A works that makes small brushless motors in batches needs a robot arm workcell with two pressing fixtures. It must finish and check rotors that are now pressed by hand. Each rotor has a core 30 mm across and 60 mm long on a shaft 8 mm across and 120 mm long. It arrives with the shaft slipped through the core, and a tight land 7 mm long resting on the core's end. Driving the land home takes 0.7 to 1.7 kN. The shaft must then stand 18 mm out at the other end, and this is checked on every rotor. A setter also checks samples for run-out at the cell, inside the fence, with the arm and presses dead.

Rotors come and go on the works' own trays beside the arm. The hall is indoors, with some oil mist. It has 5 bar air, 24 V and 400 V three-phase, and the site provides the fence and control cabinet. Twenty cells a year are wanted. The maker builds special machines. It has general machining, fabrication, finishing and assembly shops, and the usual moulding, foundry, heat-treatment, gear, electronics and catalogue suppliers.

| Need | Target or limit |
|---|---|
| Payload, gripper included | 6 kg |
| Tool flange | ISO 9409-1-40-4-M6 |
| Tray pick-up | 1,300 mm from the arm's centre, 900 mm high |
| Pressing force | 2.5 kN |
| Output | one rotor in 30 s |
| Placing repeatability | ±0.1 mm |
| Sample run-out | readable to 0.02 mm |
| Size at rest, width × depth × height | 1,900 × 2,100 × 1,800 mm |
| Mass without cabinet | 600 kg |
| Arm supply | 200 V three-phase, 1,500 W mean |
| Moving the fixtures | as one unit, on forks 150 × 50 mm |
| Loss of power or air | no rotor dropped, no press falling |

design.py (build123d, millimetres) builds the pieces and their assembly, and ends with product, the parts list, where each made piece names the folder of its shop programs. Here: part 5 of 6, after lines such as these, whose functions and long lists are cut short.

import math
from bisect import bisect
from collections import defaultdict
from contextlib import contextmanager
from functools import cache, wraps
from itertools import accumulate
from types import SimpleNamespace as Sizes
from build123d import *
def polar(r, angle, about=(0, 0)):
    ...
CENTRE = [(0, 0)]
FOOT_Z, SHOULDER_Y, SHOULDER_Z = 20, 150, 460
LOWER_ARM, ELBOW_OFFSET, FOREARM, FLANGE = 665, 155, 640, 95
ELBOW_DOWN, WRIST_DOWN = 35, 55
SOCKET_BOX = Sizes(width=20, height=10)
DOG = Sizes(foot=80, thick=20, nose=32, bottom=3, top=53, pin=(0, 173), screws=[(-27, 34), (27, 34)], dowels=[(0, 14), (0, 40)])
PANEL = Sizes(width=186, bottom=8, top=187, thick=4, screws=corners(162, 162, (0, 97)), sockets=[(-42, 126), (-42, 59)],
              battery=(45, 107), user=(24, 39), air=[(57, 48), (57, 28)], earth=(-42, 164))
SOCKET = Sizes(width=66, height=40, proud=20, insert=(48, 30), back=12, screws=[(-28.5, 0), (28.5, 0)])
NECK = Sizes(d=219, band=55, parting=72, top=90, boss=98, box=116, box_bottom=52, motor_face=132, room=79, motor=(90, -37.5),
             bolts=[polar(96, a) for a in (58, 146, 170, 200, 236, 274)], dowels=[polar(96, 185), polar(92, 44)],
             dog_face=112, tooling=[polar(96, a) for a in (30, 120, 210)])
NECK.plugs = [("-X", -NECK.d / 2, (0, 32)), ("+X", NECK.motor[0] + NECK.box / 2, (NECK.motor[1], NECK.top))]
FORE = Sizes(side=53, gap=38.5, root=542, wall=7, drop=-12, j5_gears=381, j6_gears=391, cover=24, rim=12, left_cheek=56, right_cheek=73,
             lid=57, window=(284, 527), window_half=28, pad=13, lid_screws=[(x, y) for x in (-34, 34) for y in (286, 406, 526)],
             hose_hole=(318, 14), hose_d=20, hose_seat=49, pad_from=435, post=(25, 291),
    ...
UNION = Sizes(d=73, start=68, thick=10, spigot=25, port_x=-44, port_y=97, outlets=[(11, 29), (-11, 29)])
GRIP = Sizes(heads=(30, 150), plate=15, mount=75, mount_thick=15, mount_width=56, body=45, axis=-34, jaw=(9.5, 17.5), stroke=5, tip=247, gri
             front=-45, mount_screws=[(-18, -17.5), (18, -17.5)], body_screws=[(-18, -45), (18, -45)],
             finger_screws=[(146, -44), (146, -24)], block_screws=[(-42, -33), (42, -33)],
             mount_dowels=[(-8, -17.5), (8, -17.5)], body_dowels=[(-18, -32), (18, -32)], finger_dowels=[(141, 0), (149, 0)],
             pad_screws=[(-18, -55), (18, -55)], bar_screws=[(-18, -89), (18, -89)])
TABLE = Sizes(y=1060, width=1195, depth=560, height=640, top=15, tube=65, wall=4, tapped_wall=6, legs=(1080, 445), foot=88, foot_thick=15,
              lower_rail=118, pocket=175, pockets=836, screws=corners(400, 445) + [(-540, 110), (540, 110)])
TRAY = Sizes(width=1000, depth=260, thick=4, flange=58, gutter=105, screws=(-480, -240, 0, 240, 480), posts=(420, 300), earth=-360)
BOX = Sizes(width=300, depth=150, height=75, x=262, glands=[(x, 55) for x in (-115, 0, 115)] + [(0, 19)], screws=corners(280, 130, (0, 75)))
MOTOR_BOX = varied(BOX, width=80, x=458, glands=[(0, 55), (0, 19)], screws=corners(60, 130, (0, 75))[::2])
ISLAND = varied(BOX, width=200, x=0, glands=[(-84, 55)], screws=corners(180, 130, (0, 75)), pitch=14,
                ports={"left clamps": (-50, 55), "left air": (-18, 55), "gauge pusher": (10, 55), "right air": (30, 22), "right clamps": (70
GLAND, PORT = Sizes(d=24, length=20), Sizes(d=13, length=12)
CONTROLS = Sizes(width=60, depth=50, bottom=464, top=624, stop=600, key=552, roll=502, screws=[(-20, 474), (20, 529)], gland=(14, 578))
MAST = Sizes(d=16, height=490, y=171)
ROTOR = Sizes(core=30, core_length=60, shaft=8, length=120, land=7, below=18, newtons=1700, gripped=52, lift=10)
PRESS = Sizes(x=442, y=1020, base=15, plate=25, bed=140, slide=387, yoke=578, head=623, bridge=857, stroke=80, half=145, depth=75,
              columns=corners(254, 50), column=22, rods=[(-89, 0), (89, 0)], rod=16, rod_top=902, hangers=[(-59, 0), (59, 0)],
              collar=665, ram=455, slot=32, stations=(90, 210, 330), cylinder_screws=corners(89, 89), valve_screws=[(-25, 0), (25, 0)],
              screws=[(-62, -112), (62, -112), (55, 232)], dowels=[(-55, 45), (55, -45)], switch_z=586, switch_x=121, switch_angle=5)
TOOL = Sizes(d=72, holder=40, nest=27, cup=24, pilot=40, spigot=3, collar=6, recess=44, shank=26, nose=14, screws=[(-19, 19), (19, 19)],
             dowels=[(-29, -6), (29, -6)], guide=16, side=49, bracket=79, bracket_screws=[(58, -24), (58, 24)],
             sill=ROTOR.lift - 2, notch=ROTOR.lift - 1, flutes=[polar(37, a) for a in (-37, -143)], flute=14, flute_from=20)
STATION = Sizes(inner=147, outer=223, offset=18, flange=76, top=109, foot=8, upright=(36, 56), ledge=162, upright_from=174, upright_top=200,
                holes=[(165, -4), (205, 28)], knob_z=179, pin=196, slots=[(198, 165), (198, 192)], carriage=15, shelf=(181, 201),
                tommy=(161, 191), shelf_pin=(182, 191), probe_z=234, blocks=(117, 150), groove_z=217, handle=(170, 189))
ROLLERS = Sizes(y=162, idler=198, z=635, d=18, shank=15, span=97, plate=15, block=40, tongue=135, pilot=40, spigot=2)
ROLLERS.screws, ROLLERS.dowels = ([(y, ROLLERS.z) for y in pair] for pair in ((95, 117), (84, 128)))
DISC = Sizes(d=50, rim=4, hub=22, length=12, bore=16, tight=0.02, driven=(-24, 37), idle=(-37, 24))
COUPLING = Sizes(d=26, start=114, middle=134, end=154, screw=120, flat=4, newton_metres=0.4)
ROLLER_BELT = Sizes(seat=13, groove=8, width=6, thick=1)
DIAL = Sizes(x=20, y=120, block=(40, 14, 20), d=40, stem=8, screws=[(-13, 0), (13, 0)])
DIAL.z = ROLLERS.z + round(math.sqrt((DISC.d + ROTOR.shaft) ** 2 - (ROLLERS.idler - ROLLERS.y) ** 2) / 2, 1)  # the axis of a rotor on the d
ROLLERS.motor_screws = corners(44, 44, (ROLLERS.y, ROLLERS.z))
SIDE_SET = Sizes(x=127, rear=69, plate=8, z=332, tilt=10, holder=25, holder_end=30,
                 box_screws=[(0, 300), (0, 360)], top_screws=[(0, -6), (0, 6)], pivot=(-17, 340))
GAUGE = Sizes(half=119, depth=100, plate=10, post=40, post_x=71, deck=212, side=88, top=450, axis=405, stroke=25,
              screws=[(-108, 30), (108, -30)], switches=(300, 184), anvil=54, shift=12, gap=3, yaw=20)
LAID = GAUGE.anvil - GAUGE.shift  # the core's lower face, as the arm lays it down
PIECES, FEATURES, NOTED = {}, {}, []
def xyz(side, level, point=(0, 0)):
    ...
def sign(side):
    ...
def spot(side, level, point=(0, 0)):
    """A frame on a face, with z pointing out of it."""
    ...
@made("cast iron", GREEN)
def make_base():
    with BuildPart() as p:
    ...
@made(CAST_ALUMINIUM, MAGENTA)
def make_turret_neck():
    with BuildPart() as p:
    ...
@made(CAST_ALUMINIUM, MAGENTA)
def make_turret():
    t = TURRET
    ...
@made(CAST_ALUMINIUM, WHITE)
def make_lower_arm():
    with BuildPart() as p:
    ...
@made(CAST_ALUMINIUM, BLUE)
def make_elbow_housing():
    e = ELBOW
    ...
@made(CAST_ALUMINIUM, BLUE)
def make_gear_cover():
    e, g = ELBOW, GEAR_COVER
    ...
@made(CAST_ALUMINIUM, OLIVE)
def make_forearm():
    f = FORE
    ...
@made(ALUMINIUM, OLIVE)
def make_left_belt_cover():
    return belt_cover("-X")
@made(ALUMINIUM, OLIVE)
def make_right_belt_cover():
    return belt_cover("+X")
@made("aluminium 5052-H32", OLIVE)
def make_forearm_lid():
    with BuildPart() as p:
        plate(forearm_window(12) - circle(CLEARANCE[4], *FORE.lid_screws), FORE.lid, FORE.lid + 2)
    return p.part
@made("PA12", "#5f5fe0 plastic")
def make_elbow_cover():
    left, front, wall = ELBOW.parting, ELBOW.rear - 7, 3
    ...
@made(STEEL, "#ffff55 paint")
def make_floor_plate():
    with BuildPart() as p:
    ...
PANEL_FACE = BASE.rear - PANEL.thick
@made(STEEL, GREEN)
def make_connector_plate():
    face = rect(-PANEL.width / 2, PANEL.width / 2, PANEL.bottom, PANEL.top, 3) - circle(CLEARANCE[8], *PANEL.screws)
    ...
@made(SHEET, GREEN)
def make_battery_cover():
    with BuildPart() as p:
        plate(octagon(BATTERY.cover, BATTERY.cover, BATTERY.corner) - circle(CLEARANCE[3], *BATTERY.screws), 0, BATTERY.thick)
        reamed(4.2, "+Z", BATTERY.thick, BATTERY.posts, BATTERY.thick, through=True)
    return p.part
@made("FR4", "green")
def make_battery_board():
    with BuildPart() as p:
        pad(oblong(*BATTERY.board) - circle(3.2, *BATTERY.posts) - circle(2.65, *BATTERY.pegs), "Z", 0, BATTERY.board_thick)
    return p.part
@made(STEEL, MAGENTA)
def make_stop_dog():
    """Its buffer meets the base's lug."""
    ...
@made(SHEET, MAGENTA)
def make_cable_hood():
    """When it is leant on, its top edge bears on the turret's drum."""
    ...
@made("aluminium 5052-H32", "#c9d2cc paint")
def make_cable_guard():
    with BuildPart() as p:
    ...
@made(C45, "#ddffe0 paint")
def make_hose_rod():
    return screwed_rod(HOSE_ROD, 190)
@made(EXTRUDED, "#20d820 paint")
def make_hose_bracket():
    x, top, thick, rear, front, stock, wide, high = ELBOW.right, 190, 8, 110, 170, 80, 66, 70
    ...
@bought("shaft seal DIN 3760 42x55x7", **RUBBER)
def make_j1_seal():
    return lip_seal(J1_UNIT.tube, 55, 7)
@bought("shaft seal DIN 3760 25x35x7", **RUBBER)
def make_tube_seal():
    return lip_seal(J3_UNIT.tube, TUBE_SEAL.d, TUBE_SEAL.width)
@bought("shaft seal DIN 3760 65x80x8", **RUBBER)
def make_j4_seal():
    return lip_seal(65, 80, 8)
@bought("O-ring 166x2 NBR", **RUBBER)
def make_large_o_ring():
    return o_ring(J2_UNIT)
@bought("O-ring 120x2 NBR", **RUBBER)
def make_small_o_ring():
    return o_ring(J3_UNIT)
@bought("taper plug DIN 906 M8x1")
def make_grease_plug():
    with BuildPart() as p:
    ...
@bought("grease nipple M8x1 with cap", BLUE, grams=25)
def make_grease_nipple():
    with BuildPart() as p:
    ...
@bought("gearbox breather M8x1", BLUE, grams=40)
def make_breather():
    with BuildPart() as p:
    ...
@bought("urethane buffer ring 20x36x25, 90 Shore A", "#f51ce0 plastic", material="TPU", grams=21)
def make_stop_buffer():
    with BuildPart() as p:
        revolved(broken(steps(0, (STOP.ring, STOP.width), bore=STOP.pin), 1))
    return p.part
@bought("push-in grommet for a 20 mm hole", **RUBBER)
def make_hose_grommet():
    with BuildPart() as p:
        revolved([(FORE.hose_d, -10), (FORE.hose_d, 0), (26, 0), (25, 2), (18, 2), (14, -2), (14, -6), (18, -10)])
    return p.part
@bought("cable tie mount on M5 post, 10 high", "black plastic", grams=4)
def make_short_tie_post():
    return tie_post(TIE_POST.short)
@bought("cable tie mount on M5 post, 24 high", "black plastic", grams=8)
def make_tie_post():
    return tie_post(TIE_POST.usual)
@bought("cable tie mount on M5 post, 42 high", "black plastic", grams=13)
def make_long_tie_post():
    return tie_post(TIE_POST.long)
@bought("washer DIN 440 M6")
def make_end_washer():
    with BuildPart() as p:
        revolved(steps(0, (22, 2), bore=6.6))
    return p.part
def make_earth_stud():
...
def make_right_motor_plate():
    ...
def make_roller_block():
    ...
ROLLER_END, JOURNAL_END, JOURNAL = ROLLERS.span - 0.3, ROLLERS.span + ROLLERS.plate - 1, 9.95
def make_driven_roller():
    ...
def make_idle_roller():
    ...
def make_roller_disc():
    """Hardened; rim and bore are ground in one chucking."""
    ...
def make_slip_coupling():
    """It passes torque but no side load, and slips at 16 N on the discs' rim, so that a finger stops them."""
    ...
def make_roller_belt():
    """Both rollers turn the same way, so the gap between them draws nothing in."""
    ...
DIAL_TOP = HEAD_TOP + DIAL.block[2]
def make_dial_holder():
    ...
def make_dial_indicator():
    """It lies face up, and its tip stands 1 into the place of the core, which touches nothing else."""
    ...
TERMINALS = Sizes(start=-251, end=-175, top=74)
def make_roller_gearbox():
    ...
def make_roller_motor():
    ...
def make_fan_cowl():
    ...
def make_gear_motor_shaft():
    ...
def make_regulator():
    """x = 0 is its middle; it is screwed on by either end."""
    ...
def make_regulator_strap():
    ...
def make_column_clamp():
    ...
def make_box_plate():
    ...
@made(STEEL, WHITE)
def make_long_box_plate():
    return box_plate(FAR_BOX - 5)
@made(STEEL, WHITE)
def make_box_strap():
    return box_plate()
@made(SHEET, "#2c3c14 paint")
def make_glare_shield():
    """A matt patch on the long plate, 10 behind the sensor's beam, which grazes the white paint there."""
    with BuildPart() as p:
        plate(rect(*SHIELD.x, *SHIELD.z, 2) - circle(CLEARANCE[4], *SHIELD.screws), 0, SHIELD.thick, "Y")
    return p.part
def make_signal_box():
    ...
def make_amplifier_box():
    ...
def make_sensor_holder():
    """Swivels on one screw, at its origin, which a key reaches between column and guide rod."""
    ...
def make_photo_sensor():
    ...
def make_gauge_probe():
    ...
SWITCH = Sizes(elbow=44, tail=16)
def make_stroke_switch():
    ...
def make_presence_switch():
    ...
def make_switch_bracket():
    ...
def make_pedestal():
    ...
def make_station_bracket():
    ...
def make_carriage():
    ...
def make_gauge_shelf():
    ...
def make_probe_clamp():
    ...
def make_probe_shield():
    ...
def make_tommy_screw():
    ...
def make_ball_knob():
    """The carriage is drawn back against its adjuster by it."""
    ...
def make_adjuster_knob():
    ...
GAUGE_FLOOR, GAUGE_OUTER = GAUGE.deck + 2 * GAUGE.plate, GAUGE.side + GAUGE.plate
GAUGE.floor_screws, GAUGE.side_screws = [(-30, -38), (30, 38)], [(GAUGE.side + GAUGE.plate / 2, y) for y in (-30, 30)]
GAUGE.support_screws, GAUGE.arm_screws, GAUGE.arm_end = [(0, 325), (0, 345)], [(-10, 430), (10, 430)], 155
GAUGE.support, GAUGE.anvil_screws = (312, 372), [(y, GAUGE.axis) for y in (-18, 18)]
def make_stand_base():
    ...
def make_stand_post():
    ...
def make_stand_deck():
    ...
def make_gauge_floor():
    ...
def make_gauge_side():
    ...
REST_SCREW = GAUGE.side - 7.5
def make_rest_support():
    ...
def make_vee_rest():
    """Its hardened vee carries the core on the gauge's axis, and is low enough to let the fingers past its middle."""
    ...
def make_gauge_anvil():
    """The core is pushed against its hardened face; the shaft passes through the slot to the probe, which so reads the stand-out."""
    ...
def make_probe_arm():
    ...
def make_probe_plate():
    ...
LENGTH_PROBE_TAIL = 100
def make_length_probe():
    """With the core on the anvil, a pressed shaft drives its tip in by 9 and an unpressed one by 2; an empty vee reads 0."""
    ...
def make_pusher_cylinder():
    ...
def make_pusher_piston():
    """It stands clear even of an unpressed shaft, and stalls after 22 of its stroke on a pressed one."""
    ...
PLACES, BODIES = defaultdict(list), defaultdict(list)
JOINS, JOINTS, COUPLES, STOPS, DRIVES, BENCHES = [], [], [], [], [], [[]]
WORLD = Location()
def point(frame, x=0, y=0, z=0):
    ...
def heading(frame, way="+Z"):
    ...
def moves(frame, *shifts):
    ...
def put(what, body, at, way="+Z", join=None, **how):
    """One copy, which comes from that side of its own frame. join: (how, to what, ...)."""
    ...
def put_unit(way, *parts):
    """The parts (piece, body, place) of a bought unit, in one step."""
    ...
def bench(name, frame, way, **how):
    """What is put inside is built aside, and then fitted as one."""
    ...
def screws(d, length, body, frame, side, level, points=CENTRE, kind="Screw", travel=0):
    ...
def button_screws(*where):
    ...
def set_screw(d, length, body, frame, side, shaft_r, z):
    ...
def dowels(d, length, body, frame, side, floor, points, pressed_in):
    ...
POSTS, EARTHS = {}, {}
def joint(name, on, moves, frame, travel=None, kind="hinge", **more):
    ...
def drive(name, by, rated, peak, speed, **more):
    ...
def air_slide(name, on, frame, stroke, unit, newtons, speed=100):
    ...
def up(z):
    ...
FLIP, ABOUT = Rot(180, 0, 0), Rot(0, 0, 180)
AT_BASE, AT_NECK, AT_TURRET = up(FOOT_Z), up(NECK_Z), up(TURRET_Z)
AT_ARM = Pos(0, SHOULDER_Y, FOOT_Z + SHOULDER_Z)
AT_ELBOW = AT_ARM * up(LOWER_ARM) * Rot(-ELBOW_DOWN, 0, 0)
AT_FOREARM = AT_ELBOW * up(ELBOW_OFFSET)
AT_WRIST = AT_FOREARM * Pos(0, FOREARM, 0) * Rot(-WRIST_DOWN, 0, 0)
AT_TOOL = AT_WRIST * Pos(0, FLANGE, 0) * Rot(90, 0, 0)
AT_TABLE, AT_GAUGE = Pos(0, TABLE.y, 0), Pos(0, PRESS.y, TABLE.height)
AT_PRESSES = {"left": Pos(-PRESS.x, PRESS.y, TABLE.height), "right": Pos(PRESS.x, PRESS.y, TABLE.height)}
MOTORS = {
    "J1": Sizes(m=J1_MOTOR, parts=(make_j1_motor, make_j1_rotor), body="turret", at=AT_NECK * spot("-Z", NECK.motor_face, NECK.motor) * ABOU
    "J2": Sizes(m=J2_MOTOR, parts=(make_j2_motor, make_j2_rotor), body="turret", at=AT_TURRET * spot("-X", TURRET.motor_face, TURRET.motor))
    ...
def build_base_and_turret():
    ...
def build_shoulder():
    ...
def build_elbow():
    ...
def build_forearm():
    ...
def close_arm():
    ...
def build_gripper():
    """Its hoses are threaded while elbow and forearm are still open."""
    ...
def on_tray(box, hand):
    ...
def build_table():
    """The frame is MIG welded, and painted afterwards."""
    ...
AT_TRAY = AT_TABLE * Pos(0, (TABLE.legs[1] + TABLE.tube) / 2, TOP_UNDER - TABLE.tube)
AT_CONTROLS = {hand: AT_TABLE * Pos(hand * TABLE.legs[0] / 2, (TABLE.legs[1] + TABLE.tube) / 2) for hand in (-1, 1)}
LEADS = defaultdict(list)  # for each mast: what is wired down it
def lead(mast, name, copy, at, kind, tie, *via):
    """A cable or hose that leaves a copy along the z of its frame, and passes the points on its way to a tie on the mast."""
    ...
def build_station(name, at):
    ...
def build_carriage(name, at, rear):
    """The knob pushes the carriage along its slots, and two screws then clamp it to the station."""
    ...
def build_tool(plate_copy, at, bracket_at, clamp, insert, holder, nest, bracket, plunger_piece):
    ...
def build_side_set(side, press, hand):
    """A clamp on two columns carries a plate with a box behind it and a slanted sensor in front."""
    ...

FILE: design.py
def roller_with_discs(make, body, at, shoulders, hubs, **how):
    """hubs: the way that the hubs of both discs point along the roller."""
    with bench(body, at, None if how else "-Z", **how):
        copy = put(make, body, at)
        for way, middle in zip((-1, 1), (shoulders[0] - DISC.length / 2, shoulders[1] + DISC.length / 2)):
            put(make_roller_disc, body, at * up(middle) * Rot(90 - 90 * hubs, 0, 0) * up(-DISC.length / 2), (0, 0, way * hubs), join=("press", copy))
    return copy


def build_rollers(side, press, hand):
    """A sample rotor is laid with its journals on the discs. While the button is held they turn it, and the dial shows its core's run-out to the shaft."""
    r, (outward, inward) = ROLLERS, ("+X", "-X")[::hand]
    motor_face, name = hand * (r.span + r.plate), f"{side} roller"
    for face in (outward, inward):
        dowels(6, 20, "frame", press, face, sign(face) * (r.span - 10), r.dowels, f"Head plate-{len(PLACES['Head plate'])}")
    with bench(f"{side} motor plate", press, outward):
        plate_copy = put(make_right_motor_plate if hand > 0 else make_left_motor_plate, "frame", press * Pos(hand * (r.span + r.plate / 2), 0, 0))
        for axis in ROLLER_AXES:
            put(make_roller_bush, "frame", press * spot(outward, hand * r.span, axis), join=("press", plate_copy))
    screws(8, 30, "frame", press, outward, motor_face, r.screws)
    shaft_at = press * spot(inward, motor_face, ROLLER_AXES[0])
    at = shaft_at * Rot(0, 0, 90 * (hand < 0))
    roller_at, idler_at = press * spot(outward, 0, ROLLER_AXES[0]) * Rot(0, 0, 90 * hand), press * spot(outward, 0, ROLLER_AXES[1])
    with bench(f"{side} gear motor", press, outward):
        gearbox, drive_motor, _, shaft = put_unit("-Z", (make_roller_gearbox, "frame", at), (make_roller_motor, "frame", at),
                                                  (make_fan_cowl, "frame", at), (make_gear_motor_shaft, name, shaft_at * Rot(0, 0, -90 * hand)))
        put(make_slip_coupling, name, roller_at, "-Z")
    screws(6, 25, "frame", press, inward, hand * r.span, r.motor_screws)
    driven = roller_with_discs(make_driven_roller, name, roller_at, DISC.driven, 1)
    screws(6, 8, name, roller_at, "+X", COUPLING.flat + 8, [(0, COUPLING.screw)], "Set screw", travel=40)
    idler = roller_with_discs(make_idle_roller, f"{side} idler", idler_at, DISC.idle, -1, path=moves(press, (-hand * 16, 0, 0), (0, 300, 0)))
    loop = put(make_roller_belt, "frame", press * Pos(hand * (ROLLER_BELT.groove / 2 - ROLLER_END), 0, 0), inward)
    dial_at = press * Pos(DIAL.x, DIAL.y)
    with bench(f"{side} dial", press, "+Z", travel=100):
        put(make_dial_holder, "frame", dial_at)
        put(make_dial_indicator, "frame", dial_at * up(DIAL.z), "-Y")
        screws(4, 5, "frame", dial_at, "+Z", DIAL.z + DIAL.stem / 2 + 5, CENTRE, "Set screw")
    screws(4, 30, "frame", dial_at, "+Z", DIAL_TOP, DIAL.screws)
    with bench(f"{side} roller block", press, inward):
        block = put(make_roller_block, "frame", press * Pos(-hand * (r.span + r.block / 2), 0, 0))
        for axis in ROLLER_AXES:
            put(make_roller_bush, "frame", press * spot(inward, -hand * r.span, axis), "-Z", join=("press", block))
        line = press * Pos(-hand * SIDE_SET.x, 0, 0)
        put(make_regulator_strap, "frame", line, "-Z")
        screws(6, 50, "frame", line, "+Z", PRESS.head + 38, [(0, STRAP.y)])
        regulator = put(make_regulator, "frame", line * Pos(hand * 37, 0, 0), "-Y")
        screws(5, 20, "frame", line, "+Y", STRAP.y + 6, STRAP.screws)
    screws(8, 55, "frame", press, inward, -hand * (r.span + r.block), r.screws)
    joint(name, "frame", name, roller_at)
    joint(f"{side} idler", "frame", f"{side} idler", idler_at)
    COUPLES.append({"follows": f"{side} idler", "drive": name, "between": [idler, driven], "belt": loop})
    drive(name, [gearbox, shaft], COUPLING.newton_metres, 1.25 * COUPLING.newton_metres, 60)  # what the coupling passes of the motor's 50 N m
    lead((side, -hand), "air", regulator, line * spot("+Y", STRAP.y - 6, (hand * 24, 500)), "hose", 1, point(line, hand * 14, 138, 486))
    gland = at * (spot("-Y", -35, (66, -210)) if hand < 0 else spot("+X", TERMINALS.top, (0, -210)))
    lead((side, hand), "motor", drive_motor, gland, "motor", 0, point(press, hand * 305, 262, 640), point(press, hand * 215, 235, 575))
    return regulator


def build_press(side, hand):
    p, at = PRESS, AT_PRESSES[side]
    ram, slide, clamp = f"{side} press", f"{side} slide", f"{side} clamp"
    with bench(ram, WORLD, "+Z"):
        put(make_press_base, "frame", at)
        for k, angle in enumerate(p.stations):
            build_station(f"{side} station {k + 1}", at * Rot(0, 0, angle))
        with bench(f"{side} bed", at, "+Z"):
            unit, unit_at = build_tool(put(make_bed_plate, "frame", at), at * up(BED_TOP), at * up(BED_TOP), clamp,
                                       make_depth_stop, make_tool_holder, make_nest, "Blue clamp bracket", make_clamp_plunger)
            for q in p.columns:
                put(make_column, "frame", at * Pos(q))
            screws(8, 30, "frame", at, "-Z", p.bed + 9, p.columns)
        air_slide(clamp, "frame", unit_at * up(CLAMP.length - 3), CLAMP.stroke, unit, 90)
        lead((side, 1), "clamp", unit[0], at * spot("+Y", CLAMP.d / 2, (62, BED_TOP + TOOL.side)), "small hose", 3, point(at, 85, 100, 212))
        for k, angle in enumerate(p.stations):
            station, way = at * Rot(0, 0, angle), -1 if k == 1 else 1
            screws(6, 60, "frame", station, "+X", STATION.outer, [BED_SCREW])
            probe, tail = build_carriage(f"{side} carriage {k + 1}", station, rear=k == 0)
            via = [(25, 272, 234), (110, 220, 212)] if k == 0 else [(way * 230, -110, 232), (way * 205, 0, 215), (way * 155, 125, 195)]
            lead((side, way), f"probe{k + 1}", probe, tail, "probe", 3, *[point(at, *v) for v in via])
        for q in p.rods:
            put(make_guide_rod, "frame", at * Pos(q))
        screws(8, 20, "frame", at, "-Z", 8.5, p.rods)
        for way in (-1, 1):
            build_side_set(side, at, way)
        with bench(slide, at, "+Z"):
            plate_copy = put(make_slide_plate, slide, at)
            for q in p.rods:
                put(make_guide_bush, slide, at * Pos(*q, p.slide), join=("press", plate_copy))
            for q in p.hangers:
                put(make_hanger_rod, slide, at * Pos(q))
            screws(8, 30, slide, at, "-Z", p.slide + 9, p.hangers)
            upper, upper_at = build_tool(plate_copy, at * up(p.slide) * Rot(0, 180, 0), at * up(p.slide) * FLIP, f"{side} upper clamp",
                                         make_punch, "Upper tool holder", make_shaft_guide, make_clamp_bracket, make_long_plunger)
            put(make_slide_flag, slide, at, "+Y")
            screws(5, 30, slide, at, "+Y", SLIDE_DEPTH + FLAG.square, FLAG.screws)
            with bench(f"{side} yoke", at, "+Z"):
                yoke = put(make_yoke_plate, ram, at)
                for q in p.rods + p.hangers:
                    put(make_guide_bush, ram, at * Pos(*q, p.yoke), join=("press", yoke))
                ram_copy = put(make_ram, ram, at, "-Z")
                put(make_coupling_disc, ram, at)
            washers = [put(make_hanger_washer, slide, at * Pos(*q, YOKE_TOP)) for q in p.hangers]
            button_screws(8, 16, slide, at, "+Z", YOKE_TOP + 2, p.hangers)
        with bench(f"{side} head", at, "+Z"):
            put(make_head_plate, "frame", at)
            cylinder = put_unit("+Z", (make_press_cylinder, "frame", at), (make_press_piston, ram, at))
            screws(10, 25, "frame", at, "-Z", p.head + 11, p.cylinder_screws)
            for way, turn in ((-1, ABOUT), (1, WORLD)):
                put(make_switch_bracket, "frame", at * turn, "-Z")
                button_screws(5, 12, "frame", at * turn, "-Z", p.head - p.switch_angle, [(SWITCH_SCREW, 0)])
                switch_at = at * turn * spot("+X", p.switch_x + p.switch_angle, (0, p.switch_z)) * Rot(0, 0, 90 * way)
                x = way * (p.switch_x + p.switch_angle + SWITCH.elbow)
                via = [(x, 22, 630), (x, 55, 590)] * (way > 0) + [(x, 75, 535), (way * 148, 135, 470)]
                lead((side, way), "stroke", put(make_stroke_switch, "frame", switch_at), switch_at * spot("+X", SWITCH.tail, (0, SWITCH.elbow)),
                     "sensor", 1, *[point(at, *v) for v in via])
        screws(8, 30, "frame", at, "+Z", HEAD_TOP - 9, p.columns)
        for q in p.rods:
            collar_at = at * Pos(*q, p.collar) * Rot(0, 0, math.copysign(30, -q[0]))
            put(make_rod_collar if q[0] < 0 else "Blue rod collar", "frame", collar_at)
            set_screw(6, 6, "frame", collar_at, "+Y", p.rod / 2, 18)
        with bench(f"{side} bridge", at, "+Z"):
            put(make_bridge_plate, "frame", at)
            valve = put(make_press_valve, "frame", at * up(BRIDGE_TOP))
            screws(5, 25, "frame", at, "-Z", p.bridge + 9, p.valve_screws)
        screws(10, 25, "frame", at, "+Z", BRIDGE_TOP - 11, p.cylinder_screws)
        for q in p.rods:
            put(make_rod_cap, "frame", at * Pos(*q, p.rod_top))
        button_screws(8, 25, "frame", at, "+Z", p.rod_top + 12, p.rods)
        regulator = build_rollers(side, at, hand)
    screws(8, 20, "frame", at, "+Z", p.base - 8.5, p.screws)
    air_slide(ram, "frame", at * spot("-Z", CYLINDER.front_cap), p.stroke, cylinder, 2500)  # as regulated; a full 5 bar gives 3927
    # The slide hangs from the yoke. When its punch lands on the rotor's shaft, the yoke goes on alone until the ram meets the punch.
    joint(slide, ram, slide, at * up(p.yoke), [0, p.ram - SLIDE_TOP], "slide", after={ram: p.stroke}, holds_by="load")
    STOPS.append({"joint": slide, "at": 0, "between": [washers[0], yoke]})
    STOPS.append({"joint": slide, "at": p.ram - SLIDE_TOP, "between": [f"Punch-{len(PLACES['Punch'])}", ram_copy]})
    air_slide(f"{side} upper clamp", slide, upper_at * up(CLAMP.length - 3), CLAMP.stroke, upper, 90)
    lead((side, 1), "upper clamp", upper[0], at * spot("+Y", CLAMP.d / 2, (62, p.slide - TOOL.side)), "small hose", 1,
         point(at, 64, 54, 365), point(at, 70, 58, 425), point(at, 95, 110, 462))
    lead((side, -hand), "valve", valve, at * spot("+Y", 28, (-hand * 20, BRIDGE_TOP + 40)), "coil", 0,
         point(at, -hand * 70, 90, 880), point(at, -hand * 100, 205, 730), point(at, -hand * 120, 226, 620))
    return Sizes(at=at, hand=hand, valve=valve, cylinder=cylinder[0], regulator=regulator)


def build_gauge():
    """The arm shows each rotor to the upper switch, to prove its grip, and its empty fingers to the lower one, one by one, to prove them whole."""
    g, at = GAUGE, AT_GAUGE
    with bench("stand", at, "+Z"):  # MIG welded
        base = put(make_stand_base, "frame", at)
        posts = [put(make_stand_post, "frame", at * Pos(hand * g.post_x, 0, 0), join=("weld", base)) for hand in (-1, 1)]
        put(make_stand_deck, "frame", at, join=("weld", *posts))
    screws(6, 16, "frame", at, "+Z", g.plate - 6, g.screws)
    with bench("length gauge", at, "+Z"):
        put(make_gauge_floor, "frame", at)
        for turn in (WORLD, ABOUT):
            with bench(f"gauge side {1 + (turn is ABOUT)}", at, "+Z"):
                put(make_gauge_side, "frame", at * turn)
                put(make_rest_support, "frame", at * turn, "-X")
                screws(5, 25, "frame", at * turn, "-X", g.side - 15, g.support_screws)
                if turn is WORLD:
                    put(make_probe_arm, "frame", at, "+X")
                    screws(5, 20, "frame", at, "-X", g.side, g.arm_screws)
            screws(5, 16, "frame", at * turn, "-Z", g.deck + g.plate + 5.5, g.side_screws)
        put(make_vee_rest, "frame", at, "-Y")
        button_screws(5, 20, "frame", at, "+Z", g.support[1] + 10, [(-REST_SCREW, 0), (REST_SCREW, 0)])
        put(make_gauge_anvil, "frame", at, "-Y")
        screws(5, 20, "frame", at, "+X", GAUGE_OUTER, g.anvil_screws)
        put(make_probe_plate, "frame", at, "+X")
        button_screws(5, 16, "frame", at, "+X", g.arm_end + 6, g.arm_screws)
        probe_at, pusher_at = at * spot("+X", g.arm_end + 6, (0, g.axis)), at * spot("+X", -GAUGE_OUTER, (0, g.axis))
        lead(("gauge", 1), "length", put(make_length_probe, "frame", probe_at), probe_at * up(LENGTH_PROBE_TAIL), "probe", 2,
             point(at, 292, 28, 406), point(at, 240, 88, 405), point(at, 90, 145, 380))
        pusher = put_unit("-Z", (make_pusher_cylinder, "frame", pusher_at), (make_pusher_piston, "pusher", pusher_at))
    screws(6, 20, "frame", at, "+Z", GAUGE_FLOOR, g.floor_screws)
    air_slide("pusher", "frame", pusher_at, g.stroke, pusher, 350)
    lead(("gauge", 1), "pusher", pusher[0], at * spot("+Y", 20.5, (-190, g.axis)), "small hose", 2, point(at, -150, 90, 405), point(at, 45, 145, 370))
    for k, (x, z) in enumerate(zip((GAUGE_OUTER, g.post_x + g.post / 2), g.switches)):
        switch_at = at * spot("+X", x, (0, z)) * Rot(0, 0, -90)
        lead(("gauge", 1), f"presence{k + 1}", put(make_presence_switch, "frame", switch_at, None, path=[[15, 0, 0], [0, -300, 0]]), switch_at * spot("+X", SWITCH.tail, (0, SWITCH.elbow + 14)),
             "sensor", 3, point(at, 140, 30, z - 55), point(at, 95, 125, 180))


def build_cell():
    BODIES["frame"] = []
    build_table()
    presses = {side: build_press(side, hand) for side, hand in (("left", -1), ("right", 1))}
    build_gauge()
    for q in MASTS:
        for make in (make_stud, make_cable_mast):
            put(make, "frame", AT_TABLE * Pos(*q, TABLE.height), None, path=[[0, 0, 15], [0, 300, 0]])
    with bench("robot", WORLD, "-Y"):
        build_base_and_turret()
        build_shoulder()
        build_elbow()
        build_forearm()
        build_gripper()
        close_arm()
    return presses


# Each of these pairs is screwed together before painting, reamed for its dowels in that clamping, and kept as a set.
REAMED_TOGETHER = [["Floor plate", "Base"], ["Turret neck", "Turret"], ["Elbow housing", "Gear cover"], ["Gripper plate", "Gripper mount"],
                   ["Table top", "Press base"], *[["Head plate", mate] for mate in ("Left motor plate", "Right motor plate", "Roller block")]]
# A spare stop dog must fit any neck, so their dowel holes keep to a close position instead.
DOG_POSITIONS = {name: {"features": [{"at": xyz("Y", NECK.dog_face + depth, q), "size": "H7", "position": 0.02} for q in DOG.dowels]}
                 for name, depth in (("Turret neck", -8), ("Stop dog", 8))}

def threads(name):
    """The threads of a piece, from its features."""
    found = []
    for f in FEATURES.get(name, []):
        if f.kind == "tap":
            found += [(False, f.d, f.pitch, xyz(f.side, f.level, q), xyz(f.side, f.level - sign(f.side) * f.depth, q)) for q in f.points]
        elif f.kind == "thread":
            found.append((True, f.d, f.pitch, (0, 0, f.start), (0, 0, f.end)))
    return [dict(zip(("male", "d", "pitch", "from", "to"), row)) for row in found]


# ======== Wiring ========
# Rails, all from the controller's cabinet, which holds the main switch and a fuse for each, and is left out:
#   200 V three-phase from six servo amplifiers, through the motor socket: J1 and J2 8 A, J3 4.4 A, J4 1.6 A, J5 and J6 0.9 A.
#   24 V from the brake relays, 0.4 A a brake, through the motor socket.
#   5 V, 0.15 A, and a screened data pair for each encoder, through the encoder socket, with the screen on a pin at both ends.
#   3.6 V from the battery board while the cabinet is off or unplugged: both poles join each encoder's wires behind the socket.
#   24 V for the two coils of the gripper valve, which open the grippers, through the user socket; air at 5 bar, and its exhaust, through the two fittings.
#   On the table, through the junction boxes' signal sockets: 24 V for probes, amplifiers, switches, lamps and valves. The stop circuit has its own sockets.
#   400 V three-phase, 0.6 A, for each roller motor, through a motor box of its own. The works' air enters at the valve island.
#   The three probes of a press reach its amplifier over the terminals of its junction box.
#   Earth: a wire to each motor, which earths the link that it is screwed to, and a stud each on connector plate, base, lower arm and table.
# Stop circuit: two safety relays in the cabinet, each with two channels. The only start and reset buttons are on the cabinet, outside the site's fence.
#   Cell relay: the mushroom buttons, the gate switch and the "run" contacts of both key switches, in series. It drops the amplifiers' contactor,
#   the brake relays and the valves' 24 V, and the dump valve vents the table. The presses stay on their check valves, and the grippers shut.
#   Roller relay: the mushroom buttons, the cell relay's contacts that prove it dropped, and a station's "check" contacts with its hold-to-run button.
#   It feeds that side's roller contactor and nothing else. So the rollers turn with the gate open, and only while arm and presses are dead.

MOTOR_WIRES = {"J1": ("AWG16", 8), "J2": ("AWG16", 8), "J3": ("AWG20", 4.4), "J4": ("AWG24", 1.6), "J5": ("AWG24", 0.9), "J6": ("AWG24", 0.9)}
SEALED_PLUGS = {"J1": (AT_TURRET, "-X"), "J2": (AT_TURRET, "-Y"), "J3": (AT_ELBOW, "+Z")}  # angled, IP67, and the way they point; the others lie under covers
PHASES = [("U", "red"), ("V", "white"), ("W", "black")]
ENCODER_WIRES = {1: ("{} 5V", "red"), 2: ("0V", "black"), 5: ("BAT", "orange")}  # by their pins
DATA_PAIR, DATA_CORES = {"kind": "2x0.08 screened twisted PTFE robot cable", "d": 2}, {3: ("D+", "blue"), 4: ("D-", "white"), 6: ("screen", "grey")}
SMALL_HOSE, HOSE = {"kind": "PU hose 4x2.5", "d": 4}, {"kind": "PU hose 8x5.5", "d": 8}
COLOURS = ["white", "brown", "green", "yellow", "grey", "pink", "blue", "red", "black", "violet", "grey-pink", "red-blue"]  # DIN 47100
TABLE_CABLES = {  # the cable, its cores, and their current
    "sensor": ({"kind": "3x0.14 cable", "d": 3.5}, [("24V", "brown"), ("0V", "blue"), ("out", "black")], 0.1),
    "coil": ({"kind": "2x0.25 cable", "d": 4}, [("on", "brown"), ("0V", "blue")], 0.1),
    "probe": ({"kind": "4x0.14 screened cable", "d": 3.8}, [("24V", "brown"), ("0V", "blue"), ("out", "black"), ("screen", "grey")], 0.1),
    "amplifier": ({"kind": "7x0.14 screened cable", "d": 4.8}, [("24V", "brown"), ("0V", "blue"), ("probe1 out", "white"), ("probe2 out", "green"),
                                                                ("probe3 out", "yellow"), ("out", "black"), ("screen", "grey")], 0.1),
    "lamps": ({"kind": "4x0.25 cable", "d": 4.6}, [("ready", "white"), ("good", "green"), ("reject", "red"), ("0V", "blue")], 0.1),
    "buttons": ({"kind": "12x0.25 cable", "d": 7.4}, [*zip([f"{switch} {pole}" for switch in ("stop", "run", "roll") for pole in (11, 12, 21, 22)], COLOURS)], 0.1),
    "valves": ({"kind": "10x0.25 cable", "d": 7}, [*zip([*[f"valve {k + 1}" for k in range(5)], "dump 1", "dump 2", "vented", "24V", "0V"], COLOURS)], 0.4),
    "motor": ({"kind": "4x0.75 cable 600 V", "d": 6.4}, [*PHASES, ("PE", "green-yellow")], 0.6),
    "hose": (HOSE, [], 0), "small hose": (SMALL_HOSE, [], 0)}
MAST_TIES = (470, 400, 265, 130)
FREE_LENGTHS = {  # of the runs of each harness, in their order
    "Arm": [155, 155, 155, 165, 175, 155, 175, 125, 70, 470, 140, 145, 290, 315, 849, 92, 535, 235, 250, 120, 115, 170, 165, 344, 36, 85, 80, 95, 130],
    "Gripper air": [535, 370],
    "Head air 1": [175],
    "Head air 2": [175],
    "Table earth": [130],
    "Valves": [130],
    "Mast 1": [380, 215, 115, 270, 405, 71, 136, 138, 435, 380],
    "Mast 2": [225, 275, 375, 215, 115, 335, 145, 285, 595, 71, 136, 138, 470, 315, 520],
    "Mast 3": [375, 215, 240, 270, 145, 595, 71, 136, 138, 315, 520],
    "Mast 4": [225, 275, 375, 215, 118, 335, 335, 285, 71, 136, 138, 410, 125, 260, 435, 380],
    "Mast 5": [440, 420, 260, 260, 138, 320, 330],
    "Controls 1": [305],
    "Controls 2": [305],
    "Press 1 down": [170],
    "Press 1 up": [335],
    "Press 1 supply": [615],
    "Press 2 down": [170],
    "Press 2 up": [335],
    "Press 2 supply": [615],
}


class Harness(dict):
    def __init__(self, name, **more):
        super().__init__(name=name, ends={}, holds={}, runs=[], wires=[], cables=[], **more)
        self.lengths = iter(FREE_LENGTHS.get(name, ()))

    def end(self, name, copy, by, at, **more):
        """The wires leave along the z of the frame."""
        self["ends"][name] = {"on": copy, "by": by, "at": point(at), "out": heading(at), "row": heading(at, "+X"), **more}

    def earth(self, name, source, size):
        stud, at = EARTHS[name]
        self.end(f"{name} earth", stud, "ring M5", at)
        self["wires"].append(["PE", source, f"{name} earth.1", f"{size} green-yellow"])

    def tie(self, name, copy, at):
        self["holds"][name] = {"tie": copy, "at": point(at), "along": heading(at, "+X")}

    def tie_to_post(self, name, bundle):
        copy, top = POSTS[name]
        self.tie(name, copy, top * up(bundle / 2))

    def run(self, start, end, frame=WORLD, *via, **more):
        self["runs"].append({"via": [start, next(self.lengths, 0), *[point(frame, *p) for p in via], end], **more})

    def cable(self, kind, start, end, cores=()):
        self["cables"].append({**kind, "from": start, "to": end, **({"cores": cores} if cores else {})})


def valve_port(y, z):
    return AT_ELBOW * spot("-X", VALVE.left, (y, z)) * Rot(0, 0, 90)


def arm_harness():
    """Up through the hollow axes J1 to J4, tied on both sides of each. Nothing electric in it is over 2 across, and all lies loose in greased sleeves,
    so that each wire twists by itself: they bear 1,000 degrees a metre, and get 560 along J1, 520 along J2, 900 along J3 and 860 along J4."""
    h, back = Harness("Arm", after="@forearm"), PANEL_FACE + SOCKET.back
    for name, about in zip(("Encoder socket", "Motor socket", "User socket"), [*PANEL.sockets, PANEL.user]):
        h.end(name.lower(), f"{name}-1", "solder", AT_BASE * spot("+Y", back, about), pitch=1)
    for k, about in enumerate(PANEL.air):
        h.end(f"air {k + 1}", f"Air inlet-{k + 1}", "fitting", AT_BASE * spot("+Y", back, about))
        h.cable(SMALL_HOSE, f"air {k + 1}", "valve air")
    for pin, name in enumerate(("plate", "base", "arm"), 37):
        h.earth(name, f"motor socket.{pin}", "AWG18 PTFE")
    h["ends"]["battery"] = {"board": "Battery board-1", "ref": "J1"}
    h.end("valve air", "Gripper valve-1", "fitting", valve_port(82, 188), pitch=8)
    h.end("valve coils", "Gripper valve-1", "JST XH 3", valve_port(82, 202), fitted_in_place=True)
    h["wires"] += [[net, f"user socket.{pin}", f"valve coils.{pin}", f"AWG26 PTFE {colour}", 0.1]
                   for pin, (net, colour) in enumerate((("grip A", "orange"), ("grip B", "violet"), ("grip 0V", "blue")), 1)]
    for k, (axis, s) in enumerate(MOTORS.items()):
        (size, amps), power, encoder = MOTOR_WIRES[axis], f"{axis} power", f"{axis} encoder"
        sockets = [s.at * spot("+Y", s.m.square / 2 + SOCKET_BOX.height, (0, -z)) for z in s.m.sockets]
        plugged = dict(fitted_in_place=True, keyed="by its poles, and by the length of its branch")
        if axis in SEALED_PLUGS:
            for name, plug, socket in zip((power, encoder), ("M17 6", "M12 8"), sockets):
                h.end(name, s.copies[0], plug, socket, **plugged, row=heading(s.at), exit=heading(*SEALED_PLUGS[axis]))
        else:
            h.end(power, s.copies[0], "Micro-Fit 2x3", sockets[0], **plugged)
            h.end(encoder, s.copies[0], "JST PA 6", sockets[1], **plugged, **({"row": heading(s.at), "exit": heading(AT_FOREARM, "+X")} if axis == "J5" else {}))
        poles = [(f"{axis} {net}", f"{size} PTFE 600 V {colour}", amps) for net, colour in PHASES] + [("PE", f"{size} PTFE green-yellow", 0)]
        poles += [(f"{axis} brake{pole}", "AWG26 PTFE yellow", 0.4) for pole in "+-"]
        h["wires"] += [[net, f"motor socket.{6 * k + pin}", f"{power}.{pin}", *wire] for pin, (net, *wire) in enumerate(poles, 1)]
        h["wires"] += [["BAT", f"battery.{k + 1}", f"encoder socket.{6 * k + 5}", "AWG28 PTFE orange", 0.01],
                       ["0V", f"battery.{k + 7}", f"encoder socket.{6 * k + 2}", "AWG28 PTFE black", 0.01]]
        h["wires"] += [[net.format(axis), f"encoder socket.{6 * k + pin}", f"{encoder}.{pin}", f"AWG28 PTFE {colour}", 0.15]
                       for pin, (net, colour) in ENCODER_WIRES.items()]
        h.cable(DATA_PAIR, "encoder socket", encoder, [[f"{axis} {net}", str(6 * k + pin), str(pin), colour, 0.05] for pin, (net, colour) in DATA_CORES.items()])
    for name, bundle in (("base", 16), ("turret", 16), ("arm 1", 13), ("arm 2", 13), ("elbow", 13), ("forearm", 8), ("bevel case", 6)):
        h.tie_to_post(name, bundle)
    for name, slack in (("encoder socket", (-48, -152, 88)), ("motor socket", (-58, -150, 52)), ("user socket", (-8, -155, 28)),
                        ("air 1", (62, -150, 72)), ("air 2", (20, -150, 28)), ("battery", (72, -158, 100))):
        h.run(name, "base", AT_BASE, slack)  # enough to draw the connector plate off
    h.run("plate earth", "base", AT_BASE, (-12, -185, 158), (0, -150, 100))
    h.run("base earth", "base", AT_BASE, (-38, -128, 126), (-12, -136, 100))
    h.run("arm 1", "arm earth")
    h.run("base", "turret", AT_BASE, (0, -72, 76), (0, -56, 44), (0, -28, 26), (0, 0, 58), (0, 0, 140), (0, 0, 240), (0, 0, 320), cover="sleeve")
    h.run("turret", "J1 power", AT_TURRET, (6, 6, 98), (34, 24, 94), cover="sleeve")
    h.run("turret", "J1 encoder", AT_TURRET, (4, 4, 100), (34, 24, 116), cover="sleeve")
    h.run("turret", "J2 power", AT_TURRET, (8, 8, 95), (42, 30, 72), (54, 90, 68), (54, 150, 68), cover="sleeve")
    h.run("turret", "J2 encoder", AT_TURRET, (6, 6, 100), (44, 28, 66), (74, 80, 66), (78, 150, 70), cover="sleeve")
    h.run("turret", "arm 1", AT_ARM, (4, -147, -48), (30, -132, -22), (72, -96, -10), (118, -66, -3), (138, -30, 0), (108, 0, 0), (0, 0, 0),
          (-116, 0, -2), (-146, 0, 26), (-143, 0, 140), cover="sleeve")
    h.run("arm 1", "arm 2", cover="sleeve")
    h.run("arm 2", "elbow", AT_ARM * up(LOWER_ARM), (-143, 0, -120), (-146, 0, -26), (-116, 0, 2), (-30, 0, 0), (6, 0, 0), (30, 12, 12), (20, 34, 34), cover="sleeve")
    h.run("elbow", "J3 power", AT_ELBOW, (18, 36, 102), (16, 62, 70), (18, 72, 0), cover="sleeve")
    h.run("elbow", "J3 encoder", AT_ELBOW, (24, 40, 108), (36, 64, 70), (42, 64, 10), cover="sleeve")
    h.run("elbow", "J4 power", AT_ELBOW, (20, 36, 115), (28, 72, 148), cover="sleeve")
    h.run("elbow", "J4 encoder", AT_ELBOW, (16, 30, 120), (24, 50, 150))
    h.run("elbow", "valve air", AT_ELBOW, (8, 26, 118), (-4, 56, 170), (8, 78, 187))
    h.run("elbow", "valve coils", AT_ELBOW, (12, 24, 120), (10, 58, 188))
    h.run("elbow", "forearm", AT_FOREARM, (10, 34, -30), (2, 80, -2), (6, 190, 3), cover="sleeve")
    h.run("forearm", "J5 encoder")
    h.run("forearm", "J5 power", AT_FOREARM, (23, 314, 22), (12, 329, 45))
    h.run("forearm", "bevel case", AT_FOREARM, (23, 330, 18))
    h.run("bevel case", "J6 power", AT_FOREARM, (10, 410, 36), (1, 434, 40))
    h.run("bevel case", "J6 encoder", AT_FOREARM, (14, 412, 42), (4, 445, 50))
    return h


def gripper_hoses():
    h = Harness("Gripper air", after="@gripper")
    h.end("valve", "Gripper valve-1", "fitting", valve_port(96, 196), pitch=8)
    h.end("union", "Union stator-1", "fitting", AT_WRIST * spot("-X", UNION.port_x, (UNION.port_y, 0)) * Rot(0, 0, 90), pitch=8)
    h.tie_to_post("belt cover", 7)
    h.run("valve", "belt cover", AT_FOREARM, (4, 92, 42), (-18, 70, 36), (-20, 62, 10), (-10, 95, 0), (-9, 190, 0), (-18, 230, 12), (-26, 290, 16),
          (-46, *FORE.hose_hole), (-85, 345, 24))
    h.run("belt cover", "union", AT_FOREARM, (-122, 560, 22), (-140, 650, -30), (-105, 692, -74))
    hoses = [h]
    for k, (head, outlet, side) in enumerate(zip(GRIP.heads, UNION.outlets, ("+Y", "-Y"))):
        h.cable(SMALL_HOSE, "valve", "union")
        hoses.append(hose(f"Head air {k + 1}", SMALL_HOSE, ("Union rotor-1", AT_TOOL * spot("-Z", PLATE_TOP, outlet)),
                          (f"Gripper body-{k + 1}", AT_TOOL * Rot(0, 0, head) * spot(side, sign(side) * 25, (HEAD_FACE + 15, GRIP.axis))),
                          AT_TOOL, *[(sign(side) * x, y, z) for x, y, z in ((12, 36, -45), (20, 70, -58), (42, 100, -46), (64, 97, -35))]))
    return hoses


def hose(name, kind, start, end, frame, *via):
    h = Harness(name)
    for label, (copy, at) in (("in", start), ("out", end)):
        h.end(label, copy, "fitting", at)
    h.run("in", "out", frame, *via)
    h.cable(kind, "in", "out")
    return h


def box_entry(box, hand, about):
    return on_tray(box, hand) * spot("-Y", -GLAND.length, about)


def branch(side, hand, one):
    """Where on the tray a lead of that mast ends: the end's name, the unit, and the frame."""
    half = -1 if side == "left" else 1
    if one.kind == "motor":
        return "motor box", f"Motor box-{1 + (half > 0)}", box_entry(MOTOR_BOX, half, MOTOR_BOX.glands[0])
    if "hose" in one.kind:
        port = f"{side} {'clamps' if 'clamp' in one.name else one.name}"
        return port, "Valve island-1", on_tray(ISLAND, 0) * spot("-Y", -PORT.length, ISLAND.ports[port])
    return "box", f"Junction box-{1 + (half > 0)}", box_entry(BOX, half, BOX.glands[0 if side == "gauge" else 1 + hand * (hand == half)])


TRAY_WAYS = {  # from the foot of each mast over the table's rear edge, in the tray's frame
    ("Mast 1", "box"): [(-582, -104, 135), (-546, -52, 96), (-430, -26, 90), (-380, 18, 90)],
    ("Mast 1", "motor box"): [(-594, -104, 130), (-570, -32, 88), (-490, -4, 86), (-460, 28, 86)],
    ("Mast 2", "box"): [(-302, -108, 130), (-284, -54, 92), (-264, 20, 90)],
    ("Mast 2", "left clamps"): [(-282, -112, 128), (-210, -70, 88), (-90, -36, 86), (-52, 22, 86)],
    ("Mast 2", "left air"): [(-280, -126, 135), (-200, -116, 90), (-60, -70, 88), (-18, 20, 88)],
    ("Mast 3", "box"): [(302, -108, 130), (284, -54, 92), (264, 20, 90)],
    ("Mast 3", "right air"): [(284, -116, 132), (244, -60, 90), (218, 20, 88), (170, 44, 50), (100, 34, 28), (44, 46, 26)],
    ("Mast 4", "box"): [(582, -104, 135), (546, -52, 96), (430, -26, 90), (380, 18, 90)],
    ("Mast 4", "motor box"): [(594, -104, 130), (570, -32, 88), (490, -4, 86), (460, 28, 86)],
    ("Mast 4", "right clamps"): [(602, -108, 130), (590, -30, 88), (548, 30, 86), (490, 50, 48)],
    ("Mast 5", "box"): [(92, -108, 130), (122, -54, 92), (146, 20, 88)],
    ("Mast 5", "gauge pusher"): [(78, -98, 128), (40, -50, 88), (12, 22, 86)]}


def mast_harness(number, side, hand):
    """What is wired on one side of a fixture runs down its mast. At the foot, signals, 400 V and air part, each for its own box on the tray."""
    h, pins = Harness(f"Mast {number + 1}"), {}
    leads, foot = LEADS[side, hand], AT_TABLE * Pos(*MASTS[number], TABLE.height)
    ties = range(min(one.tie for one in leads), len(MAST_TIES))
    for k in ties:
        bundle = 1.2 * math.hypot(*[TABLE_CABLES[one.kind][0]["d"] for one in leads if one.tie <= k])
        beside = polar((MAST.d + bundle) / 2, -90 + 90 * hand * (k == ties[-1]))
        h.tie(f"tie {k + 1}", f"Cable mast-{number + 1}", foot * Pos(*beside, MAST_TIES[k]) * Rot(0, 90, 0))
    for one in leads:
        kind, cores, amps = TABLE_CABLES[one.kind]
        h.end(one.name, one.copy, "lead" if cores else "fitting", one.at, pitch=0.5)
        h.run(one.name, f"tie {one.tie + 1}", WORLD, *one.via, tuple(Vector(h["holds"][f"tie {one.tie + 1}"]["at"]) + (0, -4, 28)))
        end, unit, at = branch(side, hand, one)
        h.end(end, unit, "lead" if cores else "fitting", at, pitch=0.5 if cores else ISLAND.pitch)
        used = pins.get(end, 0)
        h.cable(kind, one.name, end, [[net if net.startswith("probe") else f"{one.name} {net}", str(pin), str(used + pin), colour, amps]
                                      for pin, (net, colour) in enumerate(cores, 1)])
        pins[end] = used + len(cores)
    for k in ties[1:]:
        h.run(f"tie {k}", f"tie {k + 1}")
    for end in pins:
        posts = [f"tray {k + 1}" for k in range(len(TRAY.posts))] * (end == "right clamps")
        h.run(f"tie {len(MAST_TIES)}", [*posts, end][0], AT_TRAY, *TRAY_WAYS[h["name"], end], **({"cover": "spiral"} if end == "box" else {}))
        for name, following in zip(posts, [*posts[1:], end]):
            h.tie_to_post(name, 7)
            h.run(name, following, AT_TRAY, *[(200, 68, 24), (110, 62, 26)] * (following == end))
    return h


def table_earth():
    h = Harness("Table earth")
    h.end("box", "Motor box-1", "lead", box_entry(MOTOR_BOX, -1, MOTOR_BOX.glands[1]))
    h.earth("table", "box.1", "2.5 mm2")
    h.run("box", "table earth", AT_TRAY, (-450, 44, 27), (-415, 16, 32))
    return h


def box_cable(name, what, unit, at, hand, gland, *via):
    """From a unit to the junction box on that hand."""
    h, (kind, cores, amps) = Harness(name), TABLE_CABLES[what]
    h.end(what, unit, "lead", at, pitch=0.5)
    h.end("box", f"Junction box-{1 + (hand > 0)}", "lead", box_entry(BOX, hand, BOX.glands[gland]), pitch=0.5)
    h.run(what, "box", AT_TRAY, *via)
    h.cable(kind, what, "box", [[net, str(pin), str(pin), colour, amps] for pin, (net, colour) in enumerate(cores, 1)])
    return h


def control_cable(number, hand):
    gland = AT_CONTROLS[hand] * spot("-X" if hand > 0 else "+X", -hand * CONTROLS.width / 2, CONTROLS.gland)
    return box_cable(f"Controls {number + 1}", "buttons", f"Control station-{number + 1}", gland, hand, 3, (hand * 420, 22, 10), (hand * 300, 28, 12))


def island_cable():
    return box_cable("Valves", "valves", "Valve island-1", box_entry(ISLAND, 0, ISLAND.glands[0]), -1, 2, (-115, 40, 54))


def press_hoses(number, p):
    def valve(x):
        return p.valve, p.at * spot("+Y", 28, (p.hand * x, BRIDGE_TOP + 20))
    lower, upper = ((p.cylinder, p.at * spot("+Y", CYLINDER.square / 2, (0, z))) for z in CYLINDER.ports)
    x = -p.hand * PRESS.rods[1][0]
    return [hose(f"Press {number + 1} down", HOSE, valve(0), upper, p.at, (0, 75, 898), (0, 100, 866), (0, 78, 834)),
            hose(f"Press {number + 1} up", HOSE, valve(18), lower, p.at, (p.hand * 20, 95, 885), (p.hand * 18, 120, 800), (p.hand * 6, 100, 700)),
            hose(f"Press {number + 1} supply", HOSE, (p.regulator, p.at * spot("+Y", STRAP.y - 6, (x, 518))), valve(-18), p.at,
                 (x, 190, 545), (x, 228, 640), (x, 175, 820), (-p.hand * 30, 90, 895))]


def wiring(presses):
    masts = [(side, hand) for side in presses for hand in (-1, 1)] + [("gauge", 1)]
    return [arm_harness(), *gripper_hoses(), table_earth(), island_cable(), *[mast_harness(k, *mast) for k, mast in enumerate(masts)],
            *[control_cable(k, hand) for k, hand in enumerate(AT_CONTROLS)],
            *[h for k, press in enumerate(presses.values()) for h in press_hoses(k, press)]]


# ======== The cell at work ========

def reaching(tool, flange=(0, 0, -1), fingers=(0, 1, 0)):
    """The axes' angles that bring the grip of head A to a point, with the flange and the fingers pointing as given."""
    x, y, z = Vector(tool) - Vector(fingers) * GRIP.grip - Vector(flange) * (FLANGE - GRIP.axis)
    out, high, link = math.hypot(x, y) - SHOULDER_Y, z - FOOT_Z - SHOULDER_Z, math.hypot(FOREARM, ELBOW_OFFSET)
    span = math.hypot(out, high)
    arm = math.atan2(high, out) + math.acos((LOWER_ARM ** 2 + span ** 2 - link ** 2) / (2 * LOWER_ARM * span))
    pitch = math.degrees(math.atan2(high - LOWER_ARM * math.sin(arm), out - LOWER_ARM * math.cos(arm)) - math.atan2(ELBOW_OFFSET, FOREARM))
    j1, j2 = -math.degrees(math.atan2(x, y)), 90 - math.degrees(arm)
    elbow = Rot(0, 0, j1) * Rot(pitch, 0, 0)
    across, along, above = heading(elbow.inverse(), flange)
    j4, bend = math.degrees(math.atan2(-across, -above)), -math.degrees(math.acos(along))
    across, _, above = heading((elbow * Rot(0, j4, 0) * Rot(bend, 0, 0)).inverse(), fingers)
    angles = j1, j2, pitch + j2 + ELBOW_DOWN, j4, bend + WRIST_DOWN, GRIP.heads[0] - math.degrees(math.atan2(above, across))
    return {axis: round(angle, 2) for axis, angle in zip(MOTORS, angles)}


def work_cycle():
    """A rotor is pressed on the right, lifted out, laid in the length gauge and taken again from the anvil, while the left press does the next.

    With arm and presses at rest, the rollers then turn a sample twice.
    """
    def nest(lift=0, back=0):
        return reaching((PRESS.x, PRESS.y - back, TABLE.height + BED_TOP + CUP_FLOOR + ROTOR.gripped + lift))

    def straight(*backs):
        """In or out by the openings of nest and guide."""
        return [(nest(ROTOR.lift, back), 0.15) for back in backs]

    def beam(z, back=0, yaw=0):
        return reaching((0, PRESS.y - back, TABLE.height + z), fingers=polar(1, 90 + yaw))

    def finger(hand):
        """Turned so, the leading finger's tip is 5 into the lower beam, and the other's 11 short of it."""
        ahead, aside = polar(1, GAUGE.yaw)
        return beam(lower, (GRIP.tip - GRIP.grip) * ahead + (GRIP.jaw[1] + 6) * aside - 5, hand * GAUGE.yaw)

    def gauge(lift=0, back=0, face=LAID):
        return reaching((face - ROTOR.gripped, PRESS.y - back, TABLE.height + GAUGE.axis + lift), flange=(1, 0, 0), fingers=(0, 0, -1))

    def jaws(shut):
        return {f"jaw A{k}": GRIP.stroke * shut for k in (1, 2)}

    def press(side, down):
        return {f"{side} press": PRESS.stroke * down, f"{side} clamp": CLAMP.stroke * down, f"{side} upper clamp": CLAMP.stroke * down}

    free, upper, lower = ROTOR.lift, GAUGE.switches[0] + 13, GAUGE.switches[1]  # the upper beam meets the core 7 below the fingers
    cycle = [({**beam(upper, 60), "J6": 0, **press("right", True)}, 0.8), ({**beam(upper, 200), **press("right", False)}, 0.8),
             (beam(lower, 120), 0.3), (finger(1), 0.4), (finger(-1), 0.5), (beam(lower, 120), 0.3), (beam(upper, 200), 0.3),
             (nest(free, 200), 0.5), *straight(110, 55, 25, 0), (nest(), 0.2), (jaws(True), 0.2), *straight(0, 25, 55, 110, 200),
             (beam(upper, 200), 0.5), (beam(upper), 0.4), (beam(upper, 200), 0.4),
             ({**gauge(110, 330), **press("left", True)}, 0.9), (gauge(110), 0.5), (gauge(), 0.3), (jaws(False), 0.2), (gauge(40), 0.2),
             ({**gauge(40, face=GAUGE.anvil), "pusher": GAUGE.stroke}, 0.4), (gauge(face=GAUGE.anvil), 0.2), (jaws(True), 0.2), ({"pusher": 0}, 0.3),
             (gauge(), 0.2), (gauge(110), 0.3), (gauge(110, 330), 0.5),
             ({**beam(upper, 200), "J6": 0, **press("left", False)}, 0.9), ({**beam(upper, 60), "J6": 0}, 0.3), (dict.fromkeys(MOTORS, 0), 0.4),
             ({"left roller": 120, "right roller": 120}, 2)]
    return [{"move": move, "seconds": seconds} for move, seconds in cycle]


if __name__ == "__main__":
    presses = build_cell()
    assembly = Compound(children=[
        *[at * make_table_leg() for at in PLACES["Table leg"]],  # Table leg
        *[at * make_lower_short_rail() for at in PLACES["Lower short rail"]],  # Lower short rail
        *[at * make_upper_short_rail() for at in PLACES["Upper short rail"]],  # Upper short rail
        *[at * make_table_foot() for at in PLACES["Table foot"]],  # Table foot
        *[at * make_lower_long_rail() for at in PLACES["Lower long rail"]],  # Lower long rail
        *[at * make_upper_long_rail() for at in PLACES["Upper long rail"]],  # Upper long rail
        *[at * make_fork_pocket() for at in PLACES["Fork pocket"]],  # Fork pocket
        *[at * make_table_top() for at in PLACES["Table top"]],  # Table top
        *[at * make_box_tray() for at in PLACES["Box tray"]],  # Box tray
        *[at * make_junction_box() for at in PLACES["Junction box"]],  # Junction box
        *[at * make_motor_box() for at in PLACES["Motor box"]],  # Motor box
        *[at * make_valve_island() for at in PLACES["Valve island"]],  # Valve island
        *[at * make_control_station() for at in PLACES["Control station"]],  # Control station
        *[at * make_earth_stud() for at in PLACES["Earth stud"]],  # Earth stud
        *[at * make_press_base() for at in PLACES["Press base"]],  # Press base
        *[at * make_pedestal() for at in PLACES["Pedestal"]],  # Pedestal
        *[at * make_station_bracket() for at in PLACES["Station bracket"]],  # Station bracket
        *[at * make_bed_plate() for at in PLACES["Bed plate"]],  # Bed plate
        *[at * make_depth_stop() for at in PLACES["Depth stop"]],  # Depth stop
        *[at * make_tool_holder() for at in PLACES["Tool holder"]],  # Tool holder
        *[at * make_nest() for at in PLACES["Nest"]],  # Nest
        *[at * make_air_clamp() for at in PLACES["Air clamp"]],  # Air clamp
        *[at * make_clamp_plunger() for at in PLACES["Clamp plunger"]],  # Clamp plunger
        *[at * make_clamp_bracket() for at in PLACES["Blue clamp bracket"]],  # Blue clamp bracket
        *[at * make_column() for at in PLACES["Column"]],  # Column
        *[at * make_carriage() for at in PLACES["Carriage"]],  # Carriage
        *[at * make_gauge_shelf() for at in PLACES["Gauge shelf"]],  # Gauge shelf
        *[at * make_probe_shield() for at in PLACES["Probe shield"]],  # Probe shield
        *[at * make_probe_clamp() for at in PLACES["Probe clamp"]],  # Probe clamp
        *[at * make_gauge_probe() for at in PLACES["Gauge probe"]],  # Gauge probe
        *[at * make_tommy_screw() for at in PLACES["Tommy screw"]],  # Tommy screw
        *[at * make_adjuster_knob() for at in PLACES["Adjuster knob"]],  # Adjuster knob
        *[at * make_ball_knob() for at in PLACES["Ball knob"]],  # Ball knob
        *[at * make_guide_rod() for at in PLACES["Guide rod"]],  # Guide rod
        *[at * make_column_clamp() for at in PLACES["Column clamp"]],  # Column clamp
        *[at * make_box_plate() for at in PLACES["Box plate"]],  # Box plate
        *[at * make_amplifier_box() for at in PLACES["Amplifier box"]],  # Amplifier box
        *[at * make_sensor_holder() for at in PLACES["Sensor holder"]],  # Sensor holder
        *[at * make_photo_sensor() for at in PLACES["Photo sensor"]],  # Photo sensor
        *[at * make_signal_box() for at in PLACES["Signal box"]],  # Signal box
        *[at * make_slide_plate() for at in PLACES["Slide plate"]],  # Slide plate
        *[at * make_guide_bush() for at in PLACES["Guide bush"]],  # Guide bush
        *[at * make_hanger_rod() for at in PLACES["Hanger rod"]],  # Hanger rod
        *[at * make_punch() for at in PLACES["Punch"]],  # Punch
        *[at * make_tool_holder() for at in PLACES["Upper tool holder"]],  # Upper tool holder
        *[at * make_shaft_guide() for at in PLACES["Shaft guide"]],  # Shaft guide
        *[at * make_long_plunger() for at in PLACES["Long plunger"]],  # Long plunger
        *[at * make_clamp_bracket() for at in PLACES["Clamp bracket"]],  # Clamp bracket
        *[at * make_slide_flag() for at in PLACES["Slide flag"]],  # Slide flag
        *[at * make_yoke_plate() for at in PLACES["Yoke plate"]],  # Yoke plate
        *[at * make_ram() for at in PLACES["Ram"]],  # Ram
